Visit note: parts transport between machine tools

The customer runs a machining hall where fitters still push trolleys of part crates from machine to machine. He wants a driverless cart that follows the floor line, carries the crates and stops at the machines. We would build 20 a year.

**Load**
- Twelve Euro crates, 400 x 300 x 150 mm, at most 15 kg each and 100 kg together. They are taken out from the cart's left.
- No crate's bottom may be higher than 1.2 m above the floor.
- At a stop, the fitter must see at once which crate is meant.
- Job papers and gauges ride along.

**Route**
- A 50 mm orange line on a blue floor, with curves down to 1 m radius.
- 1 m/s on level straights. One 6% ramp, taken at 0.5 m/s. Floor joints of up to 5 mm.
- Indoors, 5 to 35 °C, with the floor wet in places after washing.
- One 8-hour shift without charging.

**Size and mass**
- At most 650 mm wide and 1,800 mm long, and it must pass a 2.0 m doorway.
- At most 200 kg empty, for the goods hoist.

**People**
- Driverless truck rules apply (ISO 3691-4).
- People behind 1.4 m machine guards must see it coming, and a standing person must be able to read its state.
- Empty, it must not tip when shoved sideways with 200 N at 1.3 m height.
- With dead batteries, two people must be able to push it aside.

**Money**
- Build cost below 20,000 euros each. Tooling for the whole product below 10,000 euros.

**Our side**
We are a general machine builder: cutting, bending, welding, machining, painting, assembly and wiring. Within reach are foundries, plastics moulders and formers, printing bureaus, extruders, heat treaters, circuit board makers and the usual catalogue suppliers.

The designer's answer:

## What the route and the load demand

I estimate 160 to 175 kg empty, so I size the drives for 275 kg laden.

- Ramp: 275 × 9.81 × 0.06 = 162 N. Rolling at 2% adds 54 N, so 216 N in all.
- Pulling away uphill at 0.5 m/s² adds 138 N: 354 N, or 14 N m at each of two 160 mm wheels.
- Stopping from 1 m/s at 1 m/s² takes 0.5 m, so the cart must see at least that far ahead.

## Fitting twelve crates into 1.8 m

Crates stand crosswise, 400 mm across the cart. A bay takes 375 mm and a tier 210 mm, which leaves 26 mm under the cell lamps to lift a crate over an 8 mm lip.

| Choice | Options | Outcome |
|---|---|---|
| Rack | 4 bays × 3 tiers | 1,540 mm rack + 320 mm nose = 1,860 mm: too long |
| | 2 bays × 6 tiers | top crate at 1,475 mm: too high |
| | **3 bays × 4 tiers** | top crate at 1,055 mm |
| Wheels | four castors and two drive wheels, all rigid | across the ramp's foot the drive wheels hang 0.06 × 520 × 650 / 1,170 = 17 mm in the air |
| | sprung drive wheels | springs set for 640 N a wheel laden take 1,280 of the 1,570 N empty, and leave the castors little |
| | **rocking arms** | wheel load grows with payload |
| Rack metal | steel | about 50 kg more at the same thicknesses, most of it high up |
| | **aluminium** | keeps the cart under 200 kg |
| Nose | injection moulding | a mould for a shell almost 1 m tall breaks the tooling limit |
| | **thermoforming** | one raised tool |

## Keeping the drive wheels loaded

Each side has an arm with a drive wheel ahead of its pivot and a rear castor behind. The frame stands on the two pivots and two front castors. The wheel is 240 mm from the pivot and the castor 410 mm, so the wheel takes 410/650, or 63%, of the pivot load: about 640 N laden.

At the ramp's foot the arm rocks 520 × 0.06 / 760 = 0.041 rad, or 2.35°. Rubber buffers stop it at 3.54°. The tail dips 21 mm there and keeps about 12 mm of clearance.

The pivot carries about 1.0 kN on two bronze bushes, 20 mm bore and 16 mm long. The wheel stands 50 mm outboard of the arm, and that couple of 32 N m raises the load on the outer bush to about 1.7 kN, or 5.4 MPa. The pin's shoulders set the end float, so weld distortion between the lugs does not.

As one piece the arm would be 778 mm long. I split it into a swing arm and a castor arm, 492 and 398 mm long, which suit a common mill. Three M8 screws join them. The castor's 375 N bends the castor arm with 128 N m where it leaves the joint; its 30 × 42 mm section sees 20 MPa.

## Torque at the wheels

| | Needed per wheel | Available |
|---|---|---|
| Steady on the ramp | 8.6 N m | 1.27 × 20 × 0.95 = 24 N m rated |
| Pulling away uphill | 14 N m | 61 N m peak |
| Speed | 119 rpm at 1 m/s | 3,000 / 20 = 150 rpm |
| Grip on the ramp | 216 / 1,280 = 0.17 steady, 354 / 1,280 = 0.28 pulling away | about 0.3 on wet floor |

The motor lies on the wheel's axis, behind a bought 20:1 wheel gearbox whose bearings carry the wheel. At 25:1 the cart would reach only 1.005 m/s with new treads, and wear would take that margin. The two motor units end 14 mm apart at the cart's middle. Steering by wheel speed needs no steering gear.

## A low frame that makes way for the wheels

The frame is 40 mm square steel tube, wall 3 mm below and 2 mm above. The lower rails lie 133 to 173 mm above the floor, where a 160 mm wheel would hit them, so over each wheel a short arch rail steps up to 205 mm. The batteries lie low, ahead of and behind the drives.

The front slot's two plates stand 256 mm out from their welds, and the front scanner hangs from the lower one. If someone stepped on a front corner, 1,000 N would bend half a plate's width with 256 N m, or 420 MPa, and it would give. So two 5 mm ribs on the upper plate and two under the lower one tie them to the cross member, clear of the scan. A rib is 45 mm deep at the tube and sees 152 MPa there. The plate's corner beyond it sees about 190 MPa, and S235 yields at 235.

## Materials and processes at 20 a year

| Pieces | Material | Process and what it asks |
|---|---|---|
| Frame tubes, battery slides | S235 | sawn and welded; closed tubes need vents |
| Lugs, pads, slot plates and their ribs | S235 | laser cut; pivot bores reamed after welding |
| Skirts, front covers, deck, bulkhead | DC01 | laser cut; skirts and covers also bent |
| Rack tubes, mast, struts | 6063-T6 | sawn and welded |
| Crate guides, roof, tray, panels, carriers | 5052-H32 | laser cut, bent where needed |
| Swing and castor arms | 6061-T6 | milled; the same pieces serve both sides |
| Pivot pins | 16MnCr5 | turned, case-hardened, ground; undercuts at the shoulders |
| Nose | ABS | thermoformed; needs draft |
| Line sensor hood | PA12 | powder sintered, no tool |
| Two circuit boards | FR4 | board maker |

Motors, gearboxes, wheels, castors, scanners, batteries and controls are bought.

## Seeing people and showing the crate

A 270° laser scanner looks through a slot round the front, and a second one looks aft. The two stays that tie the front slot's plates stand about 144° from straight ahead, outside the scan. The line sensor under the front uses red light, which picks the orange line out of the blue floor.

Each cell has green lamps on the left. The screen and beacon stand on a mast above the roof, braced by two struts. A 170 mm tube lifts the beacon above the screen, which would otherwise hide most of it from straight behind. A tray on the roof takes papers and gauges. Stop buttons sit on the nose and at the rear.

## Power and cables

Two 25.6 V, 40 Ah packs in series give 2.05 kWh. Controls, brakes, contactors and lamps draw about 110 W, and rolling about 54 W / 0.7 = 77 W. With 80% of the charge used, that is 8.8 h.

Motor cables loop over the motors, which gives slack for the arms. Lamp leads run inside the left bottom tube of the rack; panel, beacon and antenna leads run up the mast. A twin pull cable from a tail handle opens both motor brakes.

## Assembly and service

1. Weld and coat the frame and rack; build each drive on the bench.
2. Fit the front castors, raise the drives between their lugs and push in the pins.
3. Fit scanners and floor sensors, the two plates with the electrical units, batteries, front covers and deck.
4. Fit the rack, bulkhead with controls, end panel, tray and mast head.
5. Hook on the side skirts, lock them with the rear skirt, then fit the nose.

Four screws free the rear skirt. The side skirts then slide back off their hooks, and the batteries come out sideways.

## Check against the brief

| Target | Verdict |
|---|---|
| Twelve crates, 100 kg | met: 3 × 4 cells; a 15 kg crate puts 74 N on each guide, which bends its 2 mm ledge with at most 4.9 N m over 374 mm, or 20 MPa, and even welded 5052 yields at 65 MPa |
| Crates below 1.2 m | met: 1,055 mm |
| Crate shown; papers carried | met: two green lamps a cell, and a roof tray of 510 × 1,115 mm with a 30 mm rim |
| 1 m/s | met: the motors allow 1.26 m/s with new treads, and still over 1 m/s with worn ones |
| 6% ramp with 5 mm joints | arm travel met: about 3.0° of 3.54° with the drive wheels in a joint at the ramp's foot; starting on the wet ramp and stopping down it to be tested; starting there with the front castors against a joint missed: (216 + 0.55 × 668) / 1,280 = 0.46, over the grip of 0.3 |
| Line and 1 m curves | to be tested |
| 8 h shift | to be tested; 8.8 h worked out, or 8.4 h with two flank scanners of 4 W |
| 650 × 1,800 mm, 2.0 m door | met: 551 × 1,583 mm, 1,800 mm high; the flank scanners, still to be placed, may widen it by 99 mm at most |
| 200 kg empty | to be weighed; estimate 160 to 175 kg |
| 200 N shove | not shown yet: 160 × 9.81 × 0.18 / 1.3 = 217 N with the castors swung inward, only 9% over on an estimated mass; to be weighed and tested, with ballast low in the frame if it falls short |
| Seen over 1.4 m guards | met: the beacon's lens starts 1,750 mm above the floor, 18 mm above the screen |
| State readable | met from the front; the screen faces forward, its middle 1.67 m above the floor. Missed from the sides and behind: a state light visible all round must be added |
| Pushed when dead | to be tested |
| 5 to 35 °C, wet floor | to be tested, also with splashes on the drives and floor sensors |
| ISO 3691-4 | missed: no scanner sees the flanks; the rest to be tested |
| Cost and tooling | not costed, so quotes have to be held against the 20,000 and 10,000 euros before release; the formed nose, sawn tube, laser-cut sheet and shared arm pieces serve them |

The flank scanners and the all-round state light are still missing from the model and must be added before release. The wet ramp stays open as well:

- **Flanks.** No scanner sees them. On a 1 m curve, which the line sensor follows 450 mm ahead of the drive axle, the tail swings out about 225 mm. So stations lie on straights, the front field covers the sweep, and turning on the spot needs a person holding an enabling switch. The tail can still catch someone who steps in after the front has passed, so each flank needs a safety scanner that stops the cart; places, fields and cost have to be worked out.
- **Wet ramp.** With the load at the front, braking may fall to an estimated 0.45 m/s². From 0.5 m/s that is still a 0.28 m stop. It rests on a grip of 0.3; at 0.2 the slope's 162 N would take most of the braking force, so stopping downhill in the wet must be tested with the load at the front, and must end within the scanner's field. The drive wheels need a tread with more wet grip, or the customer must be asked for an anti-slip coating on the ramp.

design.py (build123d, millimetres) builds the pieces and their assembly, and ends with product, the parts list, where each made piece names the folder of its shop programs. Its other words: bodies: what moves as one, the first standing still; joins: how the copies of a body hold; joints: a tree, each at 0 in the pose drawn; stops: copies that meet at the end of a range; couples: gears, screws, belts and cables; rolls: how it runs on the floor; cables: drawn only; order: each copy with the way it comes from, and how far; show: about six seconds of the product at work; along: threaded on before the wire is fixed; carries: the load of its use; yearly: how many are made in a year; spec: the ratings, loads, sizes and flows of such a product; drives: what moves each axis; tools: tool points with their payload. Part 1 of 4:

FILE: design.py
"""Line-following crate cart: two wheel drives on rocking arms, four castors, a twelve-cell rack and a formed nose.

The front is at y = 0 and the cart runs toward -y; +x is its left side.
"""

import functools
import math
from collections import namedtuple

from build123d import *


# ---------------------------------------------------------------- outline
WIDTH, LENGTH = 550, 1560
FRONT_WIDTH, CHAMFER_LENGTH = 360, 220
SKIRT_Z, DECK_Z, ROOF_Z = 30, 345, 1300
SLOT_Z0, SLOT_Z1 = 138, 170
CHAMFER_ANGLE = math.degrees(math.atan2(CHAMFER_LENGTH, (WIDTH - FRONT_WIDTH) / 2))
CHAMFER_FACE = math.hypot(CHAMFER_LENGTH, (WIDTH - FRONT_WIDTH) / 2)
LEAD_IN = 0.5  # chamfer on bores and shaft ends
UNDERCUT_DEPTH, UNDERCUT_R, UNDERCUT_FLAT, UNDERCUT_WIDTH = 0.6, 0.5, 1, 2.5  # at hardened shoulders

# ---------------------------------------------------------------- welded frame
TUBE, THICK_WALL, THIN_WALL, FRAME_CORNER = 40, 3, 2, 4
PLATE_T, SLOT_T, DECK_T, HANGER_T, TAIL_LUG_T, SKIRT_T = 8, 4, 2, 4, 6, 1.5
RAIL_X, FRAME_Y0, FRAME_Y1 = 248, 260, LENGTH - SKIRT_T - TAIL_LUG_T
CROSS_LENGTH = 2 * RAIL_X - TUBE
AXLE_Y, TRACK, WHEEL_D, WHEEL_W = 800, 460, 160, 50
# The front castors stand as far out as they can while they swing inside the skirts; the rear ones ride on the swing arms.
CASTOR_X, CASTOR_ROW, CASTOR_H, CASTOR_D, CASTOR_W, CASTOR_TRAIL = 204, 520, 125, 80, 32, 24
REAR_CASTOR_ROW, CASTOR_PLATE, CASTOR_HOLES, CASTOR_SWIVEL_Z = 650, (105, 85, 3), (80, 60), 111
PAD_X0, PAD_LENGTH, TAP_ROOM = 148, 96, 20
LOWER_Z = CASTOR_H + PLATE_T + TUBE / 2
UPPER_Z = DECK_Z - DECK_T - TUBE / 2
SHELF_Z = LOWER_Z + TUBE / 2
PIVOT_CROSS, TAIL_POST_Y = 170, FRAME_Y1 - TUBE / 2
LOWER_CROSS_YS = [AXLE_Y - CASTOR_ROW, AXLE_Y - PIVOT_CROSS, AXLE_Y + PIVOT_CROSS, AXLE_Y + CASTOR_ROW]
FRAME_POST_YS = [*LOWER_CROSS_YS[:3], TAIL_POST_Y]
FRAME_POST_LENGTH = UPPER_Z - LOWER_Z - TUBE
ARCH_LENGTH, ARCH_Z = 2 * PIVOT_CROSS - TUBE, 225  # over each drive wheel the lower rail steps up
ARCH_Y0, ARCH_Y1 = AXLE_Y - ARCH_LENGTH / 2, AXLE_Y + ARCH_LENGTH / 2
CROSS_SCREW_X, RACK_SCREW_X = 50, 190
DECK_SCREW_YS, TAIL_SCREW_Y = (290, 1510), 1536
HANGER_YS, HANGER_W, HANGER_TONGUE, HANGER_Z = (380, 560, 970, 1360), 28, (12, 14), SKIRT_Z - 3
TAIL_LUG_Z, SKIRT_SCREW, TAIL_STEM, TAIL_FLARE = 65, 5, 62, (48, 37)
TAIL_LUG_REACH = SHELF_Z - TAIL_LUG_Z
MAGNET, MAGNET_HEAD, MAGNET_Z = (16, 4.5), 1, 283
TIE_STRIP, TIE_HOLE, TIE_PITCH = (400, 20), 6, 20
VENT_D, KEY_HOLE, TUBE_PLUG, PLUG_NOTCH = 4, 16, 10, 20
RivetNut = namedtuple("RivetNut", "body length thread")  # as set
RIVET_NUTS = {4: RivetNut(6, 8, 5), 5: RivetNut(7, 9, 6), 6: RivetNut(9, 12, 7), 8: RivetNut(11, 14, 9)}

# ---------------------------------------------------------------- skirts
SKIRT_R, SEAM = 1.5, 0.5
SKIRT_TOP = DECK_Z - DECK_T + SKIRT_T
TOP_FLANGE, HEM_FLANGE, SIDE_HEM, TAIL_FLANGE, SLOT_FLANGE = 14, 22, 14, 36, 40
HOOK_ROOT, HOOK_FINGER, HOOK_GRIP, HOOK_END, HOOK_PLAY, SKIRT_SLIDE = 20, 10, 8, 5, 1, 14
# Beside the front castor, and at the tail, which dips at the foot of a ramp, the hem is left off and the skirt ends at its bend
HEM_GAP, HEM_END = 50, 1400
COVER_SCREW, COVER_SCREW_IN, FRONT_SCREW_X, WING_SCREWS = 4, 30, 145, (60, 190)
RIB_X, RIB_T, RIB_TIP, RIB_ROOT = 140, 5, 25, 50  # the ribs carry a person's weight on a front corner
STAY_X, STAY_Y = 50, 160  # the stays tie the slot's plates close behind the scanner, in the 90 degrees that it doesn't scan
TAIL_Z, TAIL_XS, TAIL_WINDOW = 250, (-160, -80, 0, 80, 160), 56  # isolator, sounder, charge socket, brake release, pendant socket
BUTTON_NOTCH = (3.2, 24.1)  # IEC 60947-5-1 keyway: its width, and the hole's height with it

# ---------------------------------------------------------------- rack, mast and tray
RACK_X, RACK_Y0, BAY, BAYS, RACK_WALL, RACK_CORNER = 250, 320, 375, 3, 2, 2
POST_YS = [RACK_Y0 + TUBE / 2 + k * BAY for k in range(BAYS + 1)]
RACK_LENGTH = BAYS * BAY + TUBE
RACK_Y1 = RACK_Y0 + RACK_LENGTH
TIER_ZS = [425 + 210 * k for k in range(4)]
ROOF_T, LIGHT_T, LIGHT_R = 3, 2, 2
RACK_SPACER = (9, 28, 3)  # lifts the rack clear of the skirts' top flanges
RACK_Z = DECK_Z + RACK_SPACER[2]
SILL_Z, EAVE_Z = RACK_Z + TUBE / 2, ROOF_Z - ROOF_T - TUBE / 2
POST_LENGTH = EAVE_Z - SILL_Z - TUBE
PANEL_SCREW_ZS, FOOT_HOLE = (460, 845, 1230), 20
GUIDE_LENGTH, GUIDE_HEIGHT, GUIDE_LEDGE, GUIDE_LIP = 528, 55, 70, 8
LAMP_D, LAMP_Y, LAMP_DROP, LAMP_TAB = 12, 20, 19, (36, 30)
PLUG_HOLE, SILL_HOLE_YS = 25, [*(y + 90 for y in POST_YS[:-1]), POST_YS[-1] - 70]  # a lead passes with its plug on
CRATE, CRATE_FOOT, CRATE_WALL = (400, 300, 150), 10, 2.5
MAST, MAST_Y, MAST_KNEE_Z, MAST_LEAN = (50, 100), 372, 1354, 30
HEAD_Z, HEAD_T, HEAD_R, CAP_T = 1560, 4, 5, 6
MAST_ARM = (HEAD_Z - CAP_T - MAST_KNEE_Z) / math.cos(math.radians(MAST_LEAN))
CAP_Y = MAST_Y + MAST_ARM * math.sin(math.radians(MAST_LEAN))
CAP_SCREWS = [(x, y) for x in (-38, 38) for y in (-42, 22)]
STRUT, STRUT_X, STRUT_Y, STRUT_LEAN, FOOT_T, FOOT_SCREW = 25, 210, 450, 12, 4, 28
TRAY_WIDTH, TRAY_Y0, TRAY_Y1, TRAY_RIM = 510, 350, 1465, 30
STRUT_Z = ROOF_Z + LIGHT_T + FOOT_T
TRAY_SCREWS = [(s * STRUT_X, y) for s in (1, -1) for y in (930, 1410)]
FOOT_SCREWS = [(s * STRUT_X, STRUT_Y + dy) for s in (1, -1) for dy in (-FOOT_SCREW, FOOT_SCREW)]
HEAD_Y0, HEAD_Y1, HEAD_HALF, TONGUE, VESA, PANEL_UP = 420, 550, 185, (140, 150), 75, 95  # VESA 75
PANEL_CABLE_Y, MAST_CABLE_Y, CABLE_HOLE_D, STEM_THREAD, STEM_LENGTH = 528, 392, 20, (12, 1), 14
BEACON_X, BEACON_RISE, MAST_HOLE_Z = 100, 170, 1515
BEACON_Y = MAST_Y + (MAST_HOLE_Z - MAST_KNEE_Z) * math.tan(math.radians(MAST_LEAN))

# ---------------------------------------------------------------- nose
NOSE_Z, NOSE_WALL, NOSE_HALF, NOSE_DRAFT = DECK_Z + 1, 4, 270, 3
LEDGE_SLOPE, LEDGE_Y, LEDGE_Z, BUTTON_X, BUTTON_HOLE = 10, 54, 767, 30, 22.3  # IEC 60947-5-1 button holes
NOSE_SCREW_X, NOSE_SCREW_ZS, NOSE_BRACKET, BOND_LINE = 218, (510, 940, 1175), (50, 22), 0.1
SIDE_SCREW, SIDE_SCREW_AT = 4, 11  # the screw high on the nose's side, and its place along the bracket's leg


def ledge(y):
    """Height and depth of a point of the button ledge."""
    return LEDGE_Z + (y - LEDGE_Y) * math.tan(math.radians(LEDGE_SLOPE)), y


# Rows of the nose: height, front, half of the front, end of the chamfer, half width, corner round;
# height and depth of the middle channel; depth of the emblem recess. The first two and the last four are trimmed off.
NOSE_ROWS = [
    (300, 0, 180, 220, 274, 10, 300, 0, 0), (335, 0, 180, 220, 274, 10, 335, 0, 0), (350, 0, 180, 220, 274, 10, 350, 0, 0),
    (360, 0, 180, 220, 274, 10, 360, 0, 0), (370, 7, 176, 221, 270, 12, 370, 7, 0), (384, 7, 176, 221, 270, 12, 384, 7, 0),
    (420, 8, 176, 222, 270, 14, 420, 8, 0), (480, 10, 175, 224, 270, 17, 480, 10, 0), (505, 11, 175, 224, 270, 18, 505, 11, 0),
    (518, 11, 175, 224, 270, 18, 518, 11, 0), (527, 11, 175, 225, 270, 18, 527, 11, 4), (540, 12, 175, 225, 270, 19, 540, 12, 4),
    (600, 14, 174, 227, 270, 22, 600, 14, 4), (660, 16, 174, 229, 270, 25, 660, 16, 4), (673, 16, 174, 229, 270, 25, 673, 16, 4),
    (682, 17, 174, 229, 270, 26, 682, 17, 0), (696, 17, 174, 230, 270, 26, 696, 17, 0), (725, 19, 173, 231, 270, 27, 732, 19, 0),
    (748, 21, 173, 232, 270, 28, *ledge(20), 0), (766, 23, 173, 233, 270, 29, *ledge(40), 0), (782, 25, 173, 234, 270, 30, *ledge(68), 0),
    (800, 28, 173, 236, 270, 31, *ledge(90), 0), (825, 32, 173, 238, 270, 32, 800, 91, 0), (860, 39, 173, 241, 270, 34, 850, 93, 0),
    (910, 48, 173, 245, 270, 36, 910, 97, 0), (1000, 68, 174, 252, 270, 41, 1000, 106, 0), (1100, 94, 176, 262, 270, 46, 1100, 120, 0),
    (1190, 121, 180, 272, 270, 50, 1190, 139, 0), (1245, 143, 186, 282, 270, 54, 1245, 157, 0), (1276, 170, 196, 292, 270, 56, 1275, 180, 0),
    (1290, 212, 212, 304, 269, 50, 1289, 215, 0), (1296, 265, 228, 320, 262, 36, 1296, 265, 0), (1299, 310, 230, 350, 250, 24, 1299, 310, 0),
    (1302, 360, 222, 400, 238, 20, 1302, 360, 0), (1305, 390, 216, 430, 232, 20, 1305, 390, 0), (1330, 390, 216, 430, 232, 20, 1330, 390, 0),
    (1360, 390, 216, 430, 232, 20, 1360, 390, 0),
]
# Across the front: x, share of the channel's depth, share of the recess's depth.
NOSE_COLUMNS = [(25, 1, 1), (56, 1, 1), (68, 1, 1), (77, 0.96, 0), (92, 0.72, 0), (116, 0.14, 0), (136, 0, 0)]

# ---------------------------------------------------------------- wheel drive
# In a drive's own frame Z runs outboard along the axle from the cart's middle, and X runs aft.
# Each swing arm rocks on a pivot of the frame, with a drive wheel ahead of it and a rear castor behind. The frame stands on the two pivots
# and the front castors, so it is rigid in roll, and the wheel takes 410 / 650 of what its pivot carries, payload included.
ARM_X, ARM_T, ARM_LENGTH, ARM_DROP = 180, 42, 240, 10
ARM_Z0, ARM_Z1, PIVOT_AT = ARM_X - ARM_T / 2, ARM_X + ARM_T / 2, (ARM_LENGTH, -ARM_DROP)
ARM_RING, ARM_BEAM, ARM_FILLET = 50, 20, 11
BUSH, BUSH_PRESS, PRESS, END_FLOAT = (20, 24, 16, 28, 2), 0.045, 0.02, 0.2
RATIO, GEAR_EFFICIENCY, GEAR_PILOT, GEAR_FLANGE, GEAR_PCD, GEAR_SCREWS, GEAR_SCREW = 20, 0.95, 70, (94, 14), 82, 8, 5
MOTOR_FLANGE, MOTOR_PILOT, MOTOR_PCD, MOTOR_SHAFT = 60, 50, 70, (14, 30)  # 60 mm servo flange
MOTOR_Z, MOTOR_LENGTH, BRAKE_LENGTH, ENCODER_LENGTH, MOTOR_EAR, PILOT_DEPTH = ARM_Z0 - GEAR_FLANGE[1], 78, 32, 28, 7, 3
MOTOR_TORQUE, MOTOR_PEAK, MOTOR_RPM, MOTOR_THREAD = 1.27, 3.2, 3000, 11
LEVER_PIVOT, LEVER_EYE, LEVER_SWING, RELEASE_STROKE = 25, 72, 12, 10
WEB_Z0, WEB_Z1, WHEEL_BORE, WHEEL_PCD, WHEEL_SCREWS, WHEEL_THREAD, RIM_D = 236, 244, 25, 40, 6, 14, 136
TONGUE_END, TONGUE_Y0, TONGUE_Y1, BEAM_Y0, BEAM_Y1 = -184, -18, 2, -ARM_DROP - ARM_BEAM, -ARM_DROP + ARM_BEAM
# The castor arm is screwed onto the swing arm over its pivot, is cranked down under the last cross member, and rises in a heel for the castor's pad.
LAP_X0, LAP_X1, LAP_SCREW_XS, LAP_SCREW, LAP_PASS, LAP_THREAD = 196, 308, (210, 270, 294), 8, 8.4, 20
CASTOR_ARM_DEPTH, CRANK_X, CRANK_RUN, CRANK_LAG = 30, 390, 50, 15
HEEL_X0, HEEL_X1, HEEL_Y, HEEL_CUT = 552, 594, CASTOR_H - WHEEL_D / 2, 25
PAD_SCREW, PAD_PASS, PAD_SCREW_PITCH, PAD_THREAD, CORE_RUN_OUT, CASTOR_SCREW = 6, 6.6, (24, 22), 15, 5, 8
BUFFER_D, BUFFER_H, BUFFER_STUD, BUFFER_THREAD = 25, 25, (6, 18), 21
BUFFER_ATS = [(-PIVOT_CROSS, TONGUE_Y1), (CASTOR_ROW, BEAM_Y1)]  # each under a cross member
ARM_SWING = 3.54  # either way, until a buffer meets its cross member
PIN_THREAD, PIN_RELIEF, PIN_BODY, TOMMY_D, TOMMY_END = 12, (9.4, 3), 25, 5, 14
JOURNAL_Z0, JOURNAL_Z1 = ARM_Z0 - BUSH[4] - END_FLOAT / 2, ARM_Z1 + BUSH[4] + END_FLOAT / 2
INNER_LUG_Z, OUTER_LUG_Z, LUG_R, LUG_RISE = JOURNAL_Z0 - PLATE_T, 206, 24, 32
# Turned pieces: the z at which they start, then each diameter with the z at which it ends.
PIN_STEPS = (INNER_LUG_Z - 20, [(PIN_THREAD, INNER_LUG_Z - 1), (PIN_RELIEF[0], INNER_LUG_Z - 1 + PIN_RELIEF[1]), (PIN_THREAD - 0.04, JOURNAL_Z0),
                                (BUSH[0] - 0.04, JOURNAL_Z1), (PIN_BODY - 0.04, OUTER_LUG_Z + PLATE_T + TOMMY_END)])
PIN_ROOTS = [(*step, -1) for step in PIN_STEPS[1][2:4]]
PITCH = {4: 0.7, 5: 0.8, 6: 1, 8: 1.25, 12: 1.75}  # ISO 261, coarse
Key = namedtuple("Key", "shaft width height length sunk hub z")  # DIN 6885 A: depth in the shaft and in the hub, z of its middle
MOTOR_KEY, KEYSEAT_R, KEY_CHAMFER = Key(MOTOR_SHAFT[0], 5, 5, 20, 3, 2.3, MOTOR_Z + 18), 0.2, 0.4

# ---------------------------------------------------------------- electrics
BATTERY, BATTERY_ROW, BATTERY_SCREWS, SLIDE, SLIDE_T = (400, 260, 100), 345, (424, 168), (60, 30), 3
CARRIER_T, DRIVE_PLATE, DRIVE_WINDOW, SERVO, SERVO_ROW, SERVO_SCREWS = 4, (250, 376), (180, 96), (150, 96, 40), 105, (166, 70)
CARRIER_Z = SHELF_Z + CARRIER_T
POWER_PLATE_Y, POWER_PLATE_W, CARRIER_R = LOWER_CROSS_YS[3] - 18, 400, 5
TAIL_PANEL_Y, TAIL_PANEL_TOP, PULL_HOLE_Y, POWER_SCREW = LENGTH - 2 * SKIRT_T, TAIL_Z + 30, 1462, 38
POWER_ATS = [(x, y) for y in (1358, 1420) for x in (-150, -50, 50, 150)]
SCANNER_Y, TAIL_SCANNER_Y, SCANNER_Z, SCANNER, SCANNER_PASS, SCAN_TRAY_T = 92, LENGTH - 70, 76, (102, 104, 54), 92, 4
LEVEL_SPOTS, SCANNER_SCREWS, SCANNER_CABLE_Y, SLOT_PASS = [(-66, -30), (66, -30), (0, 74)], (60, 60), 225, (70, 24)
LEVEL_SCREWS = [[(way * x, y0 + way * y) for x, y in LEVEL_SPOTS] for y0, way in ((SCANNER_Y, 1), (TAIL_SCANNER_Y, -1))]  # front, tail
SENSOR_T, SENSOR_R, SENSOR_WIDTH, SENSOR_Z, SENSOR_WEB_Y, SENSOR_Y1 = 3, 4, 148, 59, 305, 480
LINE_Y, LINE_BOARD, LINE_HOLES, LINE_PLUG, LINE_PITCH, LINE_EYES, LINE_ROW = 362, (130, 60), (120, 50), (0, 20), 15, 8, -14
STANDOFF, BOARD_T, HOOD, HOOD_WALL, HOOD_SCREW = 12, 1.6, (140, 70, 30), 2, 42
TAG_Y, TAG, TAG_SCREW, TAG_PLUG_X = 445, (80, 50, 25), 30, 14
BULKHEAD_T, BULKHEAD_HALF, BULKHEAD_Z0, BULKHEAD_Z1 = 1.5, 262, RACK_Z + TUBE + 2, EAVE_Z - 15
BULKHEAD_Y = RACK_Y0 - BULKHEAD_T
DIN_ZS, DIN_LENGTH, DIN_SCREW_XS, PLUG_DEPTH, PLUG_PITCH = (560, 1020), 430, (-203, 0, 203), 56, 12
RISER_Y = BULKHEAD_Y - PLUG_DEPTH
LAMP_BOARD, LAMP_HOLES, LAMP_BOARD_AT = (120, 80), (110, 70), (150, 790)
LAMP_PLUGS = {"supply": (-36, 30), "bus": (-6, 30), "beacon": (30, 30), "bay 1": (-30, -30), "bay 2": (0, -30), "bay 3": (30, -30)}
SIGNAL_PASS, SIGNAL_PASS_AT, POWER_PASS, POWER_PASS_X = (240, 40), (77, RISER_Y - PLUG_PITCH / 2), (90, 20), -153
# The lamp strings go down between the PLC and the safety controller, held by two saddles, well inboard of the nose's brackets.
SADDLE_X, SADDLE_ZS, SADDLE, SADDLE_WALL, SADDLE_HOLE = 80, (450, 720), (8, 46, 5), 1.5, 4.8
REAR_STOP_Z = 1170
# Units on the DIN rails: rail, x, size, and the x of each socket underneath, on top, and in a second row underneath.
Module = namedtuple("Module", "rail x size below above second", defaults=[{}])
CONVERTER = Module(0, -175, (40, 125, 113), {"plus": -9, "minus": 9}, {"out": 0})
TERMINALS = Module(0, -105, (80, 80, 70), {"left drive": -30, "right drive": -17},
                   {"in": -34, "radio": -21, "computer": -7, "safety": 7, "lamps": 21, "plc": 34})
PLC = Module(0, 10, (130, 100, 75), {"can": -30, "line": -10, "tag": 4, "sounder": 50}, {"supply": -40, "net": 0, "safety": 20, "lamps": 40})
SAFETY_PLUGS = ("scanner", "right drive", "right speed", "left speed", "left drive", "pilot", "release", "first contactor", "second contactor",
                "rear stop")
SAFETY = Module(0, 145, (120, 97, 120), {name: PLUG_PITCH * k - 54 for k, name in enumerate(SAFETY_PLUGS)},
                {"plc": -52, "net": -36, "supply": -14, "stop": 14, "start": 40},
                {"tail scanner": -48, "right brake": -36, "left brake": -12, "chopper": 12, "pendant": 24})
COMPUTER = Module(1, 10, (170, 120, 75), {"supply": -60, "plc": 0, "safety": 30, "scanner": 70}, {"radio": -60, "panel": -10}, {"tail scanner": 70})
RADIO = Module(1, -135, (50, 100, 90), {"supply": 9}, {"antenna": -14, "net": 14})
END_CLAMP = Module(0, 0, (5, 48, 30), {}, {})

BOTTOM, TOP = (Align.CENTER, Align.CENTER, Align.MIN), (Align.CENTER, Align.CENTER, Align.MAX)
LEFT, RIGHT, AHEAD, BACK, UP, DOWN = (1, 0, 0), (-1, 0, 0), (0, -1, 0), (0, 1, 0), (0, 0, 1), (0, 0, -1)
Bore = namedtuple("Bore", "at along d depth tap sunk", defaults=[False, False])


# ================================================================ features that many pieces share
def facing(origin, z_dir, x_dir=None):
    """A place whose Z points along z_dir."""
    return Location(Plane(origin, x_dir=x_dir, z_dir=z_dir))


def grid(size):
    """The four corners of a centred rectangle."""
    return [(sx * size[0] / 2, sy * size[1] / 2) for sx in (-1, 1) for sy in (-1, 1)]


def circle_of(d, count):
    """Points on a bolt circle, half a step off +X."""
    return [tuple(Vector(d / 2, 0).rotate(Axis.Z, (k + 0.5) * 360 / count))[:2] for k in range(count)]


def outline(corners):
    """A sketch through corners (x, y) or (x, y, radius), counter-clockwise."""
    with BuildSketch() as sketch:
        Polygon(*[c[:2] for c in corners], align=None)
        for x, y, radius in (c for c in corners if len(c) > 2 and c[2]):
            fillet(sketch.vertices().sort_by_distance((x, y, 0))[0], radius)
    return sketch.sketch


def tube_section(width, height, wall, corner):
    with BuildSketch() as section:
        RectangleRounded(width, height, corner)
        if corner > wall:
            RectangleRounded(width - 2 * wall, height - 2 * wall, corner - wall, mode=Mode.SUBTRACT)
        else:
            Rectangle(width - 2 * wall, height - 2 * wall, mode=Mode.SUBTRACT)
    return section.sketch


def drill(bores):
    """Drills each bore into the piece that is being built."""
    for bore in bores:
        with Locations(facing(bore.at, bore.along)):
            Cylinder(bore.d / 2, bore.depth, align=BOTTOM, mode=Mode.SUBTRACT)
            if bore.sunk:
                Cone(bore.d / 2 + LEAD_IN, bore.d / 2, LEAD_IN, align=BOTTOM, mode=Mode.SUBTRACT)


def for_rivet_nut(at, along, d, wall):
    """A hole in which a rivet nut lies flush."""
    return Bore(at, along, RIVET_NUTS[d].body, wall, sunk=True)


def pierce(plane, points, d, t):
    """Round holes through a sheet that lies on plane."""
    drill([Bore(plane.from_local_coords((*p, 0)), plane.z_dir, d, t) for p in points])


def seat(at, along, d, depth):
    """A bored seat with its lead-in."""
    with Locations(facing(at, along)):
        Cylinder(d / 2, depth, align=BOTTOM, mode=Mode.SUBTRACT)
        Cone(d / 2 + LEAD_IN, d / 2, LEAD_IN, align=BOTTOM, mode=Mode.SUBTRACT)


def stepped(start, steps, bore=0):
    """Half section of a turned piece, with a lead-in at both ends and on each outside corner that has room."""
    sizes, zs, points = [bore, *(d for d, _ in steps), bore], [start, *(z for _, z in steps)], []
    for z, before, after in zip(zs, sizes, sizes[1:]):
        lead = LEAD_IN * (abs(after - before) > 2.5 * LEAD_IN)
        if after > before:
            points += [(before / 2, z), (after / 2 - lead, z), (after / 2, z + lead)]
        else:
            points += [(before / 2, z - lead), (before / 2 - lead, z), (after / 2, z)]
    return list(dict.fromkeys(points))


def undercut(points, roots):
    """The half section with a rounded undercut at each root: the seat's diameter, its shoulder's z, and the way the seat runs along Z."""
    for d, z, way in roots:
        k, floor = points.index((d / 2, z)), d / 2 - UNDERCUT_DEPTH
        groove = [(floor, z, UNDERCUT_R), (floor, z + way * UNDERCUT_FLAT), (d / 2, z + way * UNDERCUT_WIDTH)]
        points = points[:k] + groove[::way] + points[k + 1:]
    return points


def turned(points):
    """Revolves a half section (r, z) about Z."""
    revolve(Plane.XZ * outline(points), Axis.Z)


def sheet(plane, corners, t):
    """A flat face of a sheet piece, standing t above plane."""
    extrude(plane * outline(corners), t, dir=plane.z_dir)


def strip(x0, x1, length, radius=0):
    """Corners of a flange that starts on a bend, with its two free corners rounded."""
    return [(x0, 0), (x1, 0), (x1, length, radius), (x0, length, radius)]


def edge(plane, x, y, turn):
    """A plane on a sheet's edge through (x, y); its Y points off the sheet, turn degrees from the sheet's own Y."""
    return Plane(plane.location * Location((x, y), turn))


def beyond(plane, angle, t, r):
    """The plane of the flange that a bend on the edge plane leads to."""
    rise = t + r if angle > 0 else -r
    return Plane(plane.location * Location((0, 0, rise), (angle, 0, 0)) * Location((0, 0, -rise)))


def fold(plane, x0, x1, angle, t, r):
    """Adds a bend of inside radius r along an edge plane, upward if angle is positive, and gives the flange's plane."""
    cut = Plane(plane.origin, x_dir=plane.x_dir, z_dir=-plane.y_dir) * outline(strip(x0, x1, t))
    axis = Axis(plane.origin + plane.z_dir * (t + r if angle > 0 else -r), plane.x_dir * math.copysign(1, angle))
    revolve(cut, axis, abs(angle))
    return beyond(plane, angle, t, r)


def box(x0, x1, y0, y1, radius=0):
    return [(x0, y0, radius), (x1, y0, radius), (x1, y1, radius), (x0, y1, radius)]


def sockets(ports, d=11, length=8):
    """Keyed sockets with their plugs, each ending where its cable starts."""
    for at, way in ports.values():
        with Locations(facing(at, way)):
            Cylinder(d / 2, length + 1, align=TOP)


# ================================================================ frame
THICK_TUBE, THIN_TUBE = ((TUBE, TUBE, wall, FRAME_CORNER) for wall in (THICK_WALL, THIN_WALL))
RAIL_LENGTH, FRONT_RAIL_LENGTH, LOWER_RAIL_LENGTH = FRAME_Y1 - FRAME_Y0, ARCH_Y0 - FRAME_Y0, FRAME_Y1 - ARCH_Y1
# The tap and the tip of a front castor's outer screw run out into the rail.
FRONT_RAIL_BORES = [Bore((0, AXLE_Y - CASTOR_ROW + CASTOR_HOLES[1] / 2 - FRAME_Y0, -TUBE / 2), UP, TAP_ROOM, THICK_WALL)]
ARCH_RAIL_BORES = [Bore((0, 0, -TUBE / 2), UP, VENT_D, THICK_WALL)]
UPPER_RAIL_BORES = [for_rivet_nut((0, y - FRAME_Y0, TUBE / 2), DOWN, 5, THIN_WALL) for y in (*DECK_SCREW_YS, TAIL_SCREW_Y)]
LOWER_CROSS_BORES = [for_rivet_nut((x, 0, TUBE / 2), DOWN, 6, THICK_WALL) for x in (-CROSS_SCREW_X, CROSS_SCREW_X)]
UPPER_CROSS_BORES = [for_rivet_nut((x, 0, TUBE / 2), DOWN, 8, THIN_WALL) for x in (-RACK_SCREW_X, RACK_SCREW_X)]
FRAME_POST_BORES = [Bore((-TUBE / 2, 0, FRAME_POST_LENGTH / 2), LEFT, VENT_D, THIN_WALL),
                    Bore((TUBE / 2, 0, MAGNET_Z - SHELF_Z), RIGHT, RIVET_NUTS[4].body, THIN_WALL)]
SLIDE_LENGTH, SLIDE_IN = 2 * RAIL_X + TUBE - 16, BATTERY[1] / 2 + 1 + SLIDE_T
SLIDE_BORES = [for_rivet_nut((side * BATTERY_SCREWS[0] / 2, SLIDE_IN - BATTERY_SCREWS[1] / 2, SLIDE_T), DOWN, 6, SLIDE_T) for side in (-1, 1)]


def make_front_rail():
    with BuildPart() as rail:
        extrude(Plane.ZX * tube_section(*THICK_TUBE), FRONT_RAIL_LENGTH)
        drill(FRONT_RAIL_BORES)
    return rail.part


def make_arch_rail():
    """Spans the wheel bay between two posts."""
    with BuildPart() as rail:
        extrude(Plane.ZX * tube_section(*THICK_TUBE), ARCH_LENGTH / 2, both=True)
        drill(ARCH_RAIL_BORES)
    return rail.part


def make_lower_rail():
    with BuildPart() as rail:
        extrude(Plane.ZX * tube_section(*THICK_TUBE), LOWER_RAIL_LENGTH)
    return rail.part


def make_upper_rail():
    with BuildPart() as rail:
        extrude(Plane.ZX * tube_section(*THIN_TUBE), RAIL_LENGTH)
        drill(UPPER_RAIL_BORES)
    return rail.part


def make_lower_cross():
    with BuildPart() as cross:
        extrude(Plane.YZ * tube_section(*THICK_TUBE), CROSS_LENGTH / 2, both=True)
        drill(LOWER_CROSS_BORES)
    return cross.part


def make_upper_cross():
    with BuildPart() as cross:
        extrude(Plane.YZ * tube_section(*THIN_TUBE), CROSS_LENGTH / 2, both=True)
        drill(UPPER_CROSS_BORES)
    return cross.part


def make_frame_post():
    with BuildPart() as post:
        extrude(tube_section(*THIN_TUBE), FRAME_POST_LENGTH)
        drill(FRAME_POST_BORES)
    return post.part


def make_battery_slide():
    with BuildPart() as slide:
        with BuildSketch(Plane.YZ):
            Polygon((0, 0), (SLIDE[0], 0), (SLIDE[0], SLIDE_T), (SLIDE_T, SLIDE_T), (SLIDE_T, SLIDE[1]), (0, SLIDE[1]), align=None)
        extrude(amount=SLIDE_LENGTH / 2, both=True)
        drill(SLIDE_BORES)
    return slide.part


def make_castor_pad():
    with BuildPart() as pad:
        sheet(Plane.XY, box(PAD_X0 - CASTOR_X, RAIL_X + 10 - CASTOR_X, -PAD_LENGTH / 2, PAD_LENGTH / 2, 6), PLATE_T)
        with GridLocations(*CASTOR_HOLES, 2, 2):
            Hole(CASTOR_SCREW / 2)
    return pad.part


def pivot_lug(hole):
    """One stands on each side of the arm. Its notch is welded under a cross member and up its rear face."""
    under, rear = LOWER_Z - TUBE / 2 - WHEEL_D / 2 + ARM_DROP, PIVOT_CROSS + TUBE / 2 - ARM_LENGTH
    front, top = rear - TUBE + FRAME_CORNER, under + LUG_RISE
    with BuildPart() as lug:
        sheet(Plane.XY, [(-LUG_R, -LUG_R, 20), (LUG_R, -LUG_R, 20), (LUG_R, LUG_R, 30), (rear + 16, top, 4), (rear, top), (rear, under, 2),
                         (front, under), (front, under - 16, 10)], PLATE_T)
        seat((0, 0, 0), UP, hole, PLATE_T)
        seat((0, 0, PLATE_T), DOWN, hole, PLATE_T)
    return lug.part


def make_inner_lug():
    return pivot_lug(PIN_THREAD)


def make_outer_lug():
    return pivot_lug(PIN_BODY)


def make_skirt_hanger():
    """Stands edge-on to the skirt, under a rail; a hook of the skirt's hem takes its tongue and leaves the height free."""
    half, (width, length), top = HANGER_W / 2, HANGER_TONGUE, LOWER_Z - TUBE / 2 - HANGER_Z
    outer = WIDTH / 2 - SIDE_HEM - HOOK_PLAY - RAIL_X
    with BuildPart() as hanger:
        sheet(Plane.XY, [(outer - width, 0, 2), (outer, 0, 2), (outer, length), (half, top), (-half, top), (outer - width, length)], HANGER_T)
    return hanger.part


def make_tail_lug():
    """Two cap the lower rails and hang down for the rear skirt's screws; two reach in from the rails and carry the power plate."""
    with BuildPart() as lug:
        sheet(Plane.XY, box(-TUBE / 2, TUBE / 2, -TUBE / 2, TAIL_LUG_REACH, FRAME_CORNER), TAIL_LUG_T)
        Hole(SKIRT_SCREW / 2)
    return lug.part


def make_tie_strip():
    """The cables of the base are tied up to it, clear of the batteries."""
    length, width = TIE_STRIP
    with BuildPart() as tie_strip:
        sheet(Plane.XY, strip(-length / 2, length / 2, width, 5), LIGHT_T)
        with Locations((0, width - 8)):
            with GridLocations(TIE_PITCH, 0, length // TIE_PITCH, 1):
                Hole(TIE_HOLE / 2)
    return tie_strip.part


def prow(inset, rear, half):
    """The base's plan, inset from the skin, from the front back to rear, with half its width given."""
    a = math.radians(CHAMFER_ANGLE)
    front = FRONT_WIDTH / 2 - inset * math.tan(a / 2)
    knee = inset + (half - front) * math.tan(a)
    return [(-front, inset, 6), (front, inset, 6), (half, knee, 6), (half, rear, 2), (-half, rear, 2), (-half, knee, 6)]


def on_wing(side, along, inset):
    """A point so far along a chamfer from its front corner, and so far inside the skin."""
    p = Vector(along, inset).rotate(Axis.Z, CHAMFER_ANGLE)
    return side * (FRONT_WIDTH / 2 + p.X), p.Y


STAYS = [(x, STAY_Y) for x in (-STAY_X, STAY_X)]
COVER_SCREWS = [*(on_wing(side, along, COVER_SCREW_IN) for side in (1, -1) for along in WING_SCREWS),
                *((x, COVER_SCREW_IN) for x in (-FRONT_SCREW_X, FRONT_SCREW_X))]


def slot_plate(level_hole):
    """Lines the slot and backs the front ends of the side skirts; its notches let the plugs into the rails."""
    front, inner = prow(4, FRAME_Y0 - PLUG_NOTCH, WIDTH / 2 - 3), CROSS_LENGTH / 2 - 2
    tail = [(inner, FRAME_Y0 - PLUG_NOTCH, 2), (inner, FRAME_Y0), (-inner, FRAME_Y0), (-inner, FRAME_Y0 - PLUG_NOTCH, 2)]
    with BuildPart() as plate:
        sheet(Plane.XY, front[:4] + tail + front[4:], SLOT_T)
        pierce(Plane.XY, [(0, SCANNER_Y)], SCANNER_PASS, SLOT_T)
        pierce(Plane.XY, STAYS, COVER_SCREW + 0.5, SLOT_T)
        pierce(Plane.XY, COVER_SCREWS, COVER_SCREW, SLOT_T)
        pierce(Plane.XY, LEVEL_SCREWS[0], level_hole, SLOT_T)
        with BuildSketch():
            with Locations((0, SCANNER_CABLE_Y)):
                SlotOverall(*SLOT_PASS)
        extrude(amount=SLOT_T, mode=Mode.SUBTRACT)
    return plate.part


def make_slot_floor():
    return slot_plate(6.6)


def make_slot_roof():
    return slot_plate(KEY_HOLE)


def slot_rib(step):
    """Stands edge-on on a slot plate, from behind the cover's flange to the cross member, onto which it steps up."""
    tip, rear = SLOT_FLANGE + 4 - FRAME_Y0, TUBE - FRAME_CORNER
    with BuildPart() as rib:
        sheet(Plane.XY, [(tip, 0), (0, 0), (0, step), (rear, step), (rear, RIB_ROOT, 4), (0, RIB_ROOT), (tip, RIB_TIP, 4)], RIB_T)
    return rib.part


def make_floor_rib():
    return slot_rib(SLOT_Z0 - LOWER_Z + TUBE / 2)


def make_roof_rib():
    return slot_rib(LOWER_Z + TUBE / 2 - SLOT_Z1)


def make_tail_floor():
    """Ties the ends of the lower rails below the scan plane, backs the rear skirt and carries the tail's scanner."""
    root, knee, half = LOWER_CROSS_YS[-1] + TUBE / 2, FRAME_Y1 - TUBE, CROSS_LENGTH / 2
    left = [(TAIL_STEM, root), (TAIL_STEM, knee - TAIL_FLARE[1], 20), (TAIL_STEM + TAIL_FLARE[0], knee, 20), (half, knee), (half, FRAME_Y1)]
    with BuildPart() as floor:
        sheet(Plane.XY, left + [(-x, *rest) for x, *rest in left[::-1]], SLOT_T)
        pierce(Plane.XY, [(0, TAIL_SCANNER_Y)], SCANNER_PASS, SLOT_T)
        pierce(Plane.XY, LEVEL_SCREWS[1], 6.6, SLOT_T)
    return floor.part


def make_deck():
    with BuildPart() as deck:
        sheet(Plane.XY, prow(TOP_FLANGE + 2, LENGTH - TAIL_FLANGE - 1, WIDTH / 2 - TOP_FLANGE - 1), DECK_T)
        pierce(Plane.XY, [(x, y) for x in (-RACK_SCREW_X, RACK_SCREW_X) for y in POST_YS], 10, DECK_T)
        pierce(Plane.XY, COVER_SCREWS, 14, DECK_T)  # for the key to the upper cover's screws
        pierce(Plane.XY, [(x, y) for x in (-RAIL_X, RAIL_X) for y in DECK_SCREW_YS], 6, DECK_T)
        with BuildSketch():
            with Locations(SIGNAL_PASS_AT):
                SlotOverall(*SIGNAL_PASS)
            with Locations((POWER_PASS_X, RISER_Y)):
                SlotOverall(*POWER_PASS)
        extrude(amount=DECK_T, mode=Mode.SUBTRACT)
    return deck.part


# ================================================================ skirts
SKIRT_BEND = SKIRT_T + SKIRT_R


def front_cover(height, low_flange, high_flange):
    """A band over the front and both chamfers; the wide flange takes the screws. Its foot is at z = 0."""
    web, slope = height - 2 * SKIRT_BEND, math.tan(math.radians(CHAMFER_ANGLE / 2))
    setback = SKIRT_BEND * slope
    half, wing = FRONT_WIDTH / 2 - setback, CHAMFER_FACE - setback
    front = Plane((0, 0, height / 2), x_dir=RIGHT, z_dir=BACK)
    with BuildPart() as cover:
        sheet(front, box(-half, half, -web / 2, web / 2), SKIRT_T)
        facets = [(front, half, (-FRONT_SCREW_X, FRONT_SCREW_X))]
        for side in (1, -1):
            leg = fold(edge(front, side * half, 0, -side * 90), -web / 2, web / 2, CHAMFER_ANGLE, SKIRT_T, SKIRT_R)
            sheet(leg, strip(-web / 2, web / 2, wing), SKIRT_T)
            facets.append((edge(leg, 0, wing / 2, side * 90), wing / 2, [side * (s - setback - wing / 2) for s in WING_SCREWS]))
        for facet, reach, screws in facets:
            for way, width in ((1, high_flange), (-1, low_flange)):
                flange = fold(edge(facet, 0, way * web / 2, 90 - 90 * way), 1.5 - reach, reach - 1.5, 90, SKIRT_T, SKIRT_R)
                flat = width - SKIRT_BEND
                tip = reach - 1.5 - flat * slope
                sheet(flange, [(1.5 - reach, 0), (reach - 1.5, 0), (tip, flat), (-tip, flat)], SKIRT_T)
                if width == SLOT_FLANGE:
                    pierce(flange, [(way * s, COVER_SCREW_IN - SKIRT_BEND) for s in screws], COVER_SCREW + 1, SKIRT_T)
    return cover.part


def make_lower_cover():
    return front_cover(SLOT_Z0 - SKIRT_Z, HEM_FLANGE, SLOT_FLANGE)


def make_upper_cover():
    return front_cover(SKIRT_TOP - SLOT_Z1, SLOT_FLANGE, TOP_FLANGE)


SKIRT_HEIGHT = SKIRT_TOP - SKIRT_Z
SKIRT_LENGTH = LENGTH - SKIRT_T - CHAMFER_LENGTH - 3 * SEAM
SKIRT_Y = CHAMFER_LENGTH + 2 * SEAM


def skirt_hook(y):
    """Corners of a hook on the hem, which reaches forward behind the tongue of the hanger at y."""
    hem, root = SIDE_HEM - SKIRT_BEND, y + HOOK_END
    slot = hem + HANGER_TONGUE[0] + 2 * HOOK_PLAY
    return [(root + HOOK_ROOT, hem, 2), (root + HOOK_ROOT, slot + HOOK_FINGER, 3), (y - HOOK_GRIP, slot + HOOK_FINGER, 2),
            (y - HOOK_GRIP, slot + 3, 1), (y - HOOK_GRIP + 5, slot), (root, slot, 2), (root, hem, 2)]


def make_left_skirt():
    """Hangs by its top flange on the upper rail, where magnets keep it, and slides forward onto its hooks; the rear skirt locks it there."""
    web, hem = Plane((0, 0, 0), x_dir=AHEAD, z_dir=RIGHT), SIDE_HEM - SKIRT_BEND
    y0, y1 = AXLE_Y - CASTOR_ROW + HEM_GAP - SKIRT_Y, HEM_END - SKIRT_Y
    with BuildPart() as skirt:
        sheet(web, box(-SKIRT_LENGTH, 0, SKIRT_BEND, SKIRT_HEIGHT - SKIRT_BEND), SKIRT_T)
        top = fold(edge(web, 0, SKIRT_HEIGHT - SKIRT_BEND, 0), -SKIRT_LENGTH, 0, 90, SKIRT_T, SKIRT_R)
        sheet(top, strip(-SKIRT_LENGTH, 0, TOP_FLANGE - SKIRT_BEND, 2), SKIRT_T)
        foot = fold(edge(web, 0, SKIRT_BEND, 180), y0, y1, 90, SKIRT_T, SKIRT_R)
        hooks = [corner for y in HANGER_YS[::-1] for corner in skirt_hook(y - SKIRT_Y)]
        sheet(foot, [(y0, 0), (y1, 0), (y1, hem, 2), *hooks, (y0, hem, 2)], SKIRT_T)
    return skirt.part


def make_right_skirt():
    with BuildPart() as skirt:
        add(make_left_skirt())
        mirror(about=Plane.YZ, mode=Mode.REPLACE)
    return skirt.part


def make_rear_skirt():
    """Carries no wire: the tail's units look through its windows and the scanner through its slot. Its foot is level with the side skirts' ends."""
    web, half = Plane((0, 0, 0), x_dir=LEFT, z_dir=AHEAD), WIDTH / 2 - max(TOP_FLANGE, SIDE_HEM) - 1
    with BuildPart() as skirt:
        sheet(web, box(-WIDTH / 2, WIDTH / 2, 2 * SKIRT_BEND, SKIRT_HEIGHT - SKIRT_BEND, 1), SKIRT_T)
        top = fold(edge(web, 0, SKIRT_HEIGHT - SKIRT_BEND, 0), -half, half, 90, SKIRT_T, SKIRT_R)
        sheet(top, strip(-half, half, TAIL_FLANGE - SKIRT_BEND, 2), SKIRT_T)
        pierce(top, [(x, LENGTH - TAIL_SCREW_Y - SKIRT_BEND) for x in (-RAIL_X, RAIL_X)], 7, SKIRT_T)
        foot = fold(edge(web, 0, 2 * SKIRT_BEND, 180), -half, half, 90, SKIRT_T, SKIRT_R)
        sheet(foot, strip(-half, half, HEM_FLANGE - SKIRT_BEND, 2), SKIRT_T)
        pierce(web, [(x, TAIL_Z - SKIRT_Z) for x in TAIL_XS], TAIL_WINDOW, SKIRT_T)
        with BuildSketch(web):
            with Locations(*[(x, TAIL_LUG_Z - SKIRT_Z) for x in (-RAIL_X, RAIL_X)]):
                SlotOverall(10, 6.5, rotation=90)
            with Locations((0, (SLOT_Z0 + SLOT_Z1) / 2 - SKIRT_Z)):
                RectangleRounded(CROSS_LENGTH, SLOT_Z1 - SLOT_Z0, 3)
        extrude(amount=SKIRT_T, mode=Mode.SUBTRACT)
    return skirt.part


# ================================================================ rack
RACK_TUBE = (TUBE, TUBE, RACK_WALL, RACK_CORNER)
TIE_LENGTH = 2 * RACK_X - TUBE
SILL_BORES = [Bore((-TUBE / 2, y - RACK_Y0, 0), LEFT, PLUG_HOLE, RACK_WALL) for y in SILL_HOLE_YS]
POST_BORES = [Bore((-TUBE / 2, 0, POST_LENGTH / 2), LEFT, VENT_D, RACK_WALL)]
END_POST_BORES = [for_rivet_nut((0, -TUBE / 2, z - SILL_Z - TUBE / 2), BACK, 5, RACK_WALL) for z in PANEL_SCREW_ZS]
FOOT_TIE_BORES = [b for x in (-RACK_SCREW_X, RACK_SCREW_X)
                  for b in (Bore((x, 0, TUBE / 2), DOWN, FOOT_HOLE, RACK_WALL), Bore((x, 0, -TUBE / 2), UP, 9, RACK_WALL))]
ROOF_TIE_BORES = [Bore((0, 0, -TUBE / 2), UP, VENT_D, RACK_WALL)]
FRONT_TIE_BORES = [Bore((0, -way[1] * TUBE / 2, 0), way, PLUG_HOLE, RACK_WALL) for way in (BACK, AHEAD)]


def make_long_tube():
    with BuildPart() as tube:
        extrude(Plane.ZX * tube_section(*RACK_TUBE), RACK_LENGTH)
    return tube.part


def make_cable_sill():
    """The left bottom tube; the lamp and stop cables run in it."""
    with BuildPart() as sill:
        extrude(Plane.ZX * tube_section(*RACK_TUBE), RACK_LENGTH)
        drill(SILL_BORES)
    return sill.part


def make_middle_post():
    with BuildPart() as post:
        extrude(tube_section(*RACK_TUBE), POST_LENGTH)
        drill(POST_BORES)
    return post.part


def make_end_post():
    with BuildPart() as post:
        extrude(tube_section(*RACK_TUBE), POST_LENGTH)
        drill(END_POST_BORES)
    return post.part


def make_foot_tie():
    with BuildPart() as tie:
        extrude(Plane.YZ * tube_section(*RACK_TUBE), TIE_LENGTH / 2, both=True)
        drill(FOOT_TIE_BORES)
    return tie.part


def make_roof_tie():
    with BuildPart() as tie:
        extrude(Plane.YZ * tube_section(*RACK_TUBE), TIE_LENGTH / 2, both=True)
        drill(ROOF_TIE_BORES)
    return tie.part


def make_front_tie():
    """The cables of the mast head pass through it, above the reach of the crates."""
    with BuildPart() as tie:
        extrude(Plane.YZ * tube_section(*RACK_TUBE), TIE_LENGTH / 2, both=True)
        drill(FRONT_TIE_BORES)
    return tie.part


LIGHT_BEND = LIGHT_T + LIGHT_R


def make_crate_guide():
    """An angle whose back lies on the posts at y = 0, with a lip at each end of its ledge."""
    half, start = GUIDE_LENGTH / 2 - LIGHT_BEND, LIGHT_BEND + 4
    with BuildPart() as guide:
        sheet(Plane.XY, box(-half, half, LIGHT_BEND, GUIDE_LEDGE), LIGHT_T)
        back = fold(edge(Plane.XY, 0, LIGHT_BEND, 180), -half, half, 90, LIGHT_T, LIGHT_R)
        sheet(back, strip(-half, half, GUIDE_HEIGHT - LIGHT_BEND, 6), LIGHT_T)
        for side in (1, -1):
            reach = (GUIDE_LEDGE - start) / 2
            lip = fold(edge(Plane.XY, side * half, start + reach, -side * 90), -reach, reach, 90, LIGHT_T, LIGHT_R)
            sheet(lip, strip(-reach, reach, GUIDE_LIP + LIGHT_T - LIGHT_BEND, 2), LIGHT_T)
    return guide.part


def make_lamp_tab():
    length, height = LAMP_TAB
    with BuildPart() as tab:
        sheet(Plane.XY, [(-LAMP_Y, -height / 2), (length - LAMP_Y, -height / 2, 5), (length - LAMP_Y, height / 2, 5), (-LAMP_Y, height / 2)], LIGHT_T)
        Hole((LAMP_D + 0.3) / 2)
    return tab.part


def make_roof():
    half = RACK_X + TUBE / 2 - 4
    with BuildPart() as roof:
        sheet(Plane.XY, box(-half, half, 1, RACK_LENGTH - 1, 3), ROOF_T)
        pierce(Plane.XY, [(x, y - RACK_Y0) for x, y in TRAY_SCREWS + FOOT_SCREWS], CLINCH[5][0], ROOF_T)
        pierce(Plane.XY, [(0, MAST_CABLE_Y - RACK_Y0)], PLUG_HOLE, ROOF_T)
    return roof.part


def mitred_tube(section, length, start, end, bores=()):
    """A tube along Z from 0 to length, whose ends slope by so many degrees toward +Y."""
    with BuildPart() as tube:
        extrude(Plane.XY.offset(-section[1]) * tube_section(*section), length + 2 * section[1])
        split(bisect_by=Plane(Rot(start, 0, 0)), keep=Keep.TOP)
        split(bisect_by=Plane(Pos(0, 0, length) * Rot(end, 0, 0)), keep=Keep.BOTTOM)
        drill(bores)
    return tube.part


MAST_TUBE, STRUT_TUBE = (*MAST, RACK_WALL, RACK_CORNER), (STRUT, STRUT, RACK_WALL, RACK_CORNER)
MAST_STUB_CUT = (MAST_KNEE_Z - ROOF_Z, 0, -MAST_LEAN / 2)
MAST_ARM_CUT = (MAST_ARM, MAST_LEAN / 2, MAST_LEAN)
MAST_BORES = [Bore((side * MAST[0] / 2, 0, (MAST_HOLE_Z - MAST_KNEE_Z) / math.cos(math.radians(MAST_LEAN))), (-side, 0, 0), PLUG_HOLE, RACK_WALL)
              for side in (1, -1)]  # for the leads of beacon and antenna
STRUT_CUT = ((HEAD_Z - STRUT_Z) / math.cos(math.radians(STRUT_LEAN)), STRUT_LEAN, STRUT_LEAN)

def make_mast_stub():
    return mitred_tube(MAST_TUBE, *MAST_STUB_CUT)


def make_mast_arm():
    return mitred_tube(MAST_TUBE, *MAST_ARM_CUT, MAST_BORES)


def make_strut():
    return mitred_tube(STRUT_TUBE, *STRUT_CUT)


def make_mast_cap():
    with BuildPart() as cap:
        sheet(Plane.XY, box(-48, 48, -64, 62, 6), CAP_T)
        with BuildSketch():
            RectangleRounded(36, 106, 10)
        extrude(amount=CAP_T, mode=Mode.SUBTRACT)
        pierce(Plane.XY, CAP_SCREWS, 5, CAP_T)
    return cap.part


def make_strut_foot():
    with BuildPart() as foot:
        sheet(Plane.XY, box(-22, 22, -FOOT_SCREW - 10, FOOT_SCREW + 10, 6), FOOT_T)
        pierce(Plane.XY, [(0, -FOOT_SCREW), (0, FOOT_SCREW)], 6.6, FOOT_T)
        pierce(Plane.XY, [(0, 0)], 2 * VENT_D, FOOT_T)
    return foot.part


TONGUE_EDGE = edge(Plane.XY, 0, HEAD_Y1 - STRUT_Y, 0)
TONGUE_PLANE = beyond(TONGUE_EDGE, 90 - MAST_LEAN, HEAD_T, HEAD_R)


def make_head_plate():
    """Joins both struts and the mast; its tongue carries the touch panel."""
    y0, y1, half = HEAD_Y0 - STRUT_Y, HEAD_Y1 - STRUT_Y, TONGUE[0] / 2
    with BuildPart() as head:
        sheet(Plane.XY, [(-HEAD_HALF, y0, 15), (HEAD_HALF, y0, 15), (HEAD_HALF, -y0, 15), (half, y1 - 12), (half, y1), (-half, y1), (-half, y1 - 12),
                         (-HEAD_HALF, -y0, 15)], HEAD_T)
        tongue = fold(TONGUE_EDGE, -half, half, 90 - MAST_LEAN, HEAD_T, HEAD_R)
        sheet(tongue, strip(-half, half, TONGUE[1], 10), HEAD_T)
        pierce(tongue, [(x, y + PANEL_UP) for x, y in grid((VESA, VESA))], 4.5, HEAD_T)
        pierce(Plane.XY, [(x, y + CAP_Y - STRUT_Y) for x, y in CAP_SCREWS], 6, HEAD_T)
        pierce(Plane.XY, [(0, PANEL_CABLE_Y - STRUT_Y)], CABLE_HOLE_D, HEAD_T)
        pierce(Plane.XY, [(x, BEACON_Y - STRUT_Y) for x in (-BEACON_X, BEACON_X)], STEM_THREAD[0] + 0.5, HEAD_T)
    return head.part


def make_tray():
    half, length, rim = TRAY_WIDTH / 2 - LIGHT_BEND, TRAY_Y1 - TRAY_Y0 - LIGHT_BEND, TRAY_RIM - LIGHT_BEND
    notch, deep, front = MAST[0] / 2 + 6, MAST_Y + MAST[1] / 2 + 6 - TRAY_Y0, LIGHT_BEND
    with BuildPart() as tray:
        sheet(Plane.XY, [(-half, front), (-notch, front), (-notch, deep, 5), (notch, deep, 5), (notch, front), (half, front), (half, length),
                         (-half, length)], LIGHT_T)
        middle, reach = (length + front) / 2, (length - front) / 2 - 1
        walls = [(edge(Plane.XY, side * half, middle, -side * 90), -reach, reach) for side in (1, -1)]
        walls += [(edge(Plane.XY, 0, length, 0), 1 - half, half - 1), (edge(Plane.XY, 0, front, 180), 1 - half, -notch),
                  (edge(Plane.XY, 0, front, 180), notch, half - 1)]
        for plane, x0, x1 in walls:
            sheet(fold(plane, x0, x1, 90, LIGHT_T, LIGHT_R), strip(x0, x1, rim, 2), LIGHT_T)
        pierce(Plane.XY, [(x, y - TRAY_Y0) for x, y in TRAY_SCREWS + FOOT_SCREWS], 6.6, LIGHT_T)
    return tray.part


def make_end_panel():
    half = RACK_X + TUBE / 2 - 1
    with BuildPart() as panel:
        sheet(Plane.XY, box(-half, half, RACK_Z - DECK_Z, ROOF_Z - ROOF_T - DECK_Z, 3), LIGHT_T)
        pierce(Plane.XY, [(x, z - DECK_Z) for x in (-RACK_X, RACK_X) for z in PANEL_SCREW_ZS], 6, LIGHT_T)
        pierce(Plane.XY, [(0, REAR_STOP_Z - DECK_Z)], BUTTON_HOLE, LIGHT_T)
    return panel.part


def nose_side(y, half=NOSE_HALF):
    """The x of the nose's drafted side at y."""
    return half - (RACK_Y0 - y) * math.tan(math.radians(NOSE_DRAFT))


NOSE_SCREWS = [(side * NOSE_SCREW_X, z) for side in (1, -1) for z in NOSE_SCREW_ZS]
DIN_SCREWS = [(x, z) for z in DIN_ZS for x in DIN_SCREW_XS]
LAMP_BOARD_SCREWS = [(LAMP_BOARD_AT[0] + x, LAMP_BOARD_AT[1] + y) for x, y in grid(LAMP_HOLES)]


def make_bulkhead():
    """Closes the nose off from the rack and carries the controls. Its Y is the cart's height."""
    with BuildPart() as bulkhead:
        sheet(Plane.XY, box(-BULKHEAD_HALF, BULKHEAD_HALF, BULKHEAD_Z0, BULKHEAD_Z1, 6), BULKHEAD_T)
        pierce(Plane.XY, NOSE_SCREWS, 6.6, BULKHEAD_T)
        pierce(Plane.XY, [(x, z) for x in (-RACK_X, RACK_X) for z in PANEL_SCREW_ZS], 6, BULKHEAD_T)
        pierce(Plane.XY, DIN_SCREWS, CLINCH[5][0], BULKHEAD_T)
        pierce(Plane.XY, LAMP_BOARD_SCREWS, 4.2, BULKHEAD_T)
        pierce(Plane.XY, [(SADDLE_X, z) for z in SADDLE_ZS], SADDLE_HOLE, BULKHEAD_T)
    return bulkhead.part


BRACKET_ANGLE = 90 + NOSE_DRAFT
BRACKET_REACH = (nose_side(BULKHEAD_Y) - (NOSE_WALL + BOND_LINE) / math.cos(math.radians(NOSE_DRAFT)) - NOSE_SCREW_X
                 - LIGHT_BEND * math.tan(math.radians(BRACKET_ANGLE / 2)))
BRACKET_EDGE = edge(Plane.XY, BRACKET_REACH, 0, -90)
NOSE_BRACKETS = [facing((x, BULKHEAD_Y, z), AHEAD, LEFT if x > 0 else RIGHT) for x, z in NOSE_SCREWS]
BRACKET_LEG = beyond(BRACKET_EDGE, BRACKET_ANGLE, LIGHT_T, LIGHT_R).location
SIDE_SCREWS = [bracket * BRACKET_LEG * Pos(0, SIDE_SCREW_AT, -BOND_LINE - NOSE_WALL) * Rot(180, 0, 0)
               for bracket, (_, z) in zip(NOSE_BRACKETS, NOSE_SCREWS) if z == NOSE_SCREW_ZS[-1]]


def make_nose_bracket():
    """Bonded inside the nose's side and screwed to the bulkhead from the rack. The top ones also take a screw through the shell."""
    height, flange = NOSE_BRACKET
    with BuildPart() as bracket:
        sheet(Plane.XY, [(-10, -height / 2, 5), (BRACKET_REACH, -height / 2), (BRACKET_REACH, height / 2), (-10, height / 2, 5)], LIGHT_T)
        leg = fold(BRACKET_EDGE, -height / 2, height / 2, BRACKET_ANGLE, LIGHT_T, LIGHT_R)
        sheet(leg, strip(-height / 2, height / 2, flange, 5), LIGHT_T)
        pierce(Plane.XY, [(0, 0)], CLINCH[5][0], LIGHT_T)
        pierce(leg, [(0, SIDE_SCREW_AT)], CLINCH[SIDE_SCREW][0], LIGHT_T)
    return bracket.part


# ================================================================ nose
def smoothed(rows, times):
    """Cuts the corners off a chain of rows, so that a spline through them is fair and flats stay flat."""
    for _ in range(times):
        cut = [tuple(u + (v - u) * f for u, v in zip(a, b)) for a, b in zip(rows, rows[1:]) for f in (0.25, 0.75)]
        rows = [rows[0], *cut[1:-1], rows[-1]]
    return rows


def nose_row(z, y, front, knee, half, corner, channel_z, channel_y, recess):
    """Points across the nose, from its right rear edge round the front to its left one."""
    side = nose_side(knee, half)
    way = Vector(side - front, knee - y)
    run = way.normalized() * min(1.5 * corner, 0.3 * way.length)
    plan = [(max(front - 1.5 * corner, 148), y), (front, y), (front + run.X, y + run.Y), (side - run.X, knee - run.Y)]
    plan += [(nose_side(knee + more, half), knee + more) for more in (0, 25, 130)]
    points = [(x, y + share * (channel_y - y) + deep * recess, z + share * (channel_z - z)) for x, share, deep in NOSE_COLUMNS]
    points += [(u, v, z) for u, v in plan]
    return [Vector(u, v, w - NOSE_Z) for u, v, w in smoothed([(-u, v, w) for u, v, w in points[::-1]] + points, 1)]


@functools.cache
def nose_nets():
    """The outer skin as a net of points, and the inner one a wall's thickness behind it."""
    outer = [nose_row(*row) for row in smoothed(NOSE_ROWS, 2)]

    def tangent(line, k):
        return sum(((b - a).normalized() for a, b in zip(line[max(k - 1, 0):k + 1], line[max(k - 1, 0) + 1:k + 2])), Vector())

    columns = list(zip(*outer))
    inner = [[p + tangent(columns[j], i).cross(tangent(row, j)).normalized() * NOSE_WALL for j, p in enumerate(row)] for i, row in enumerate(outer)]
    return outer, inner
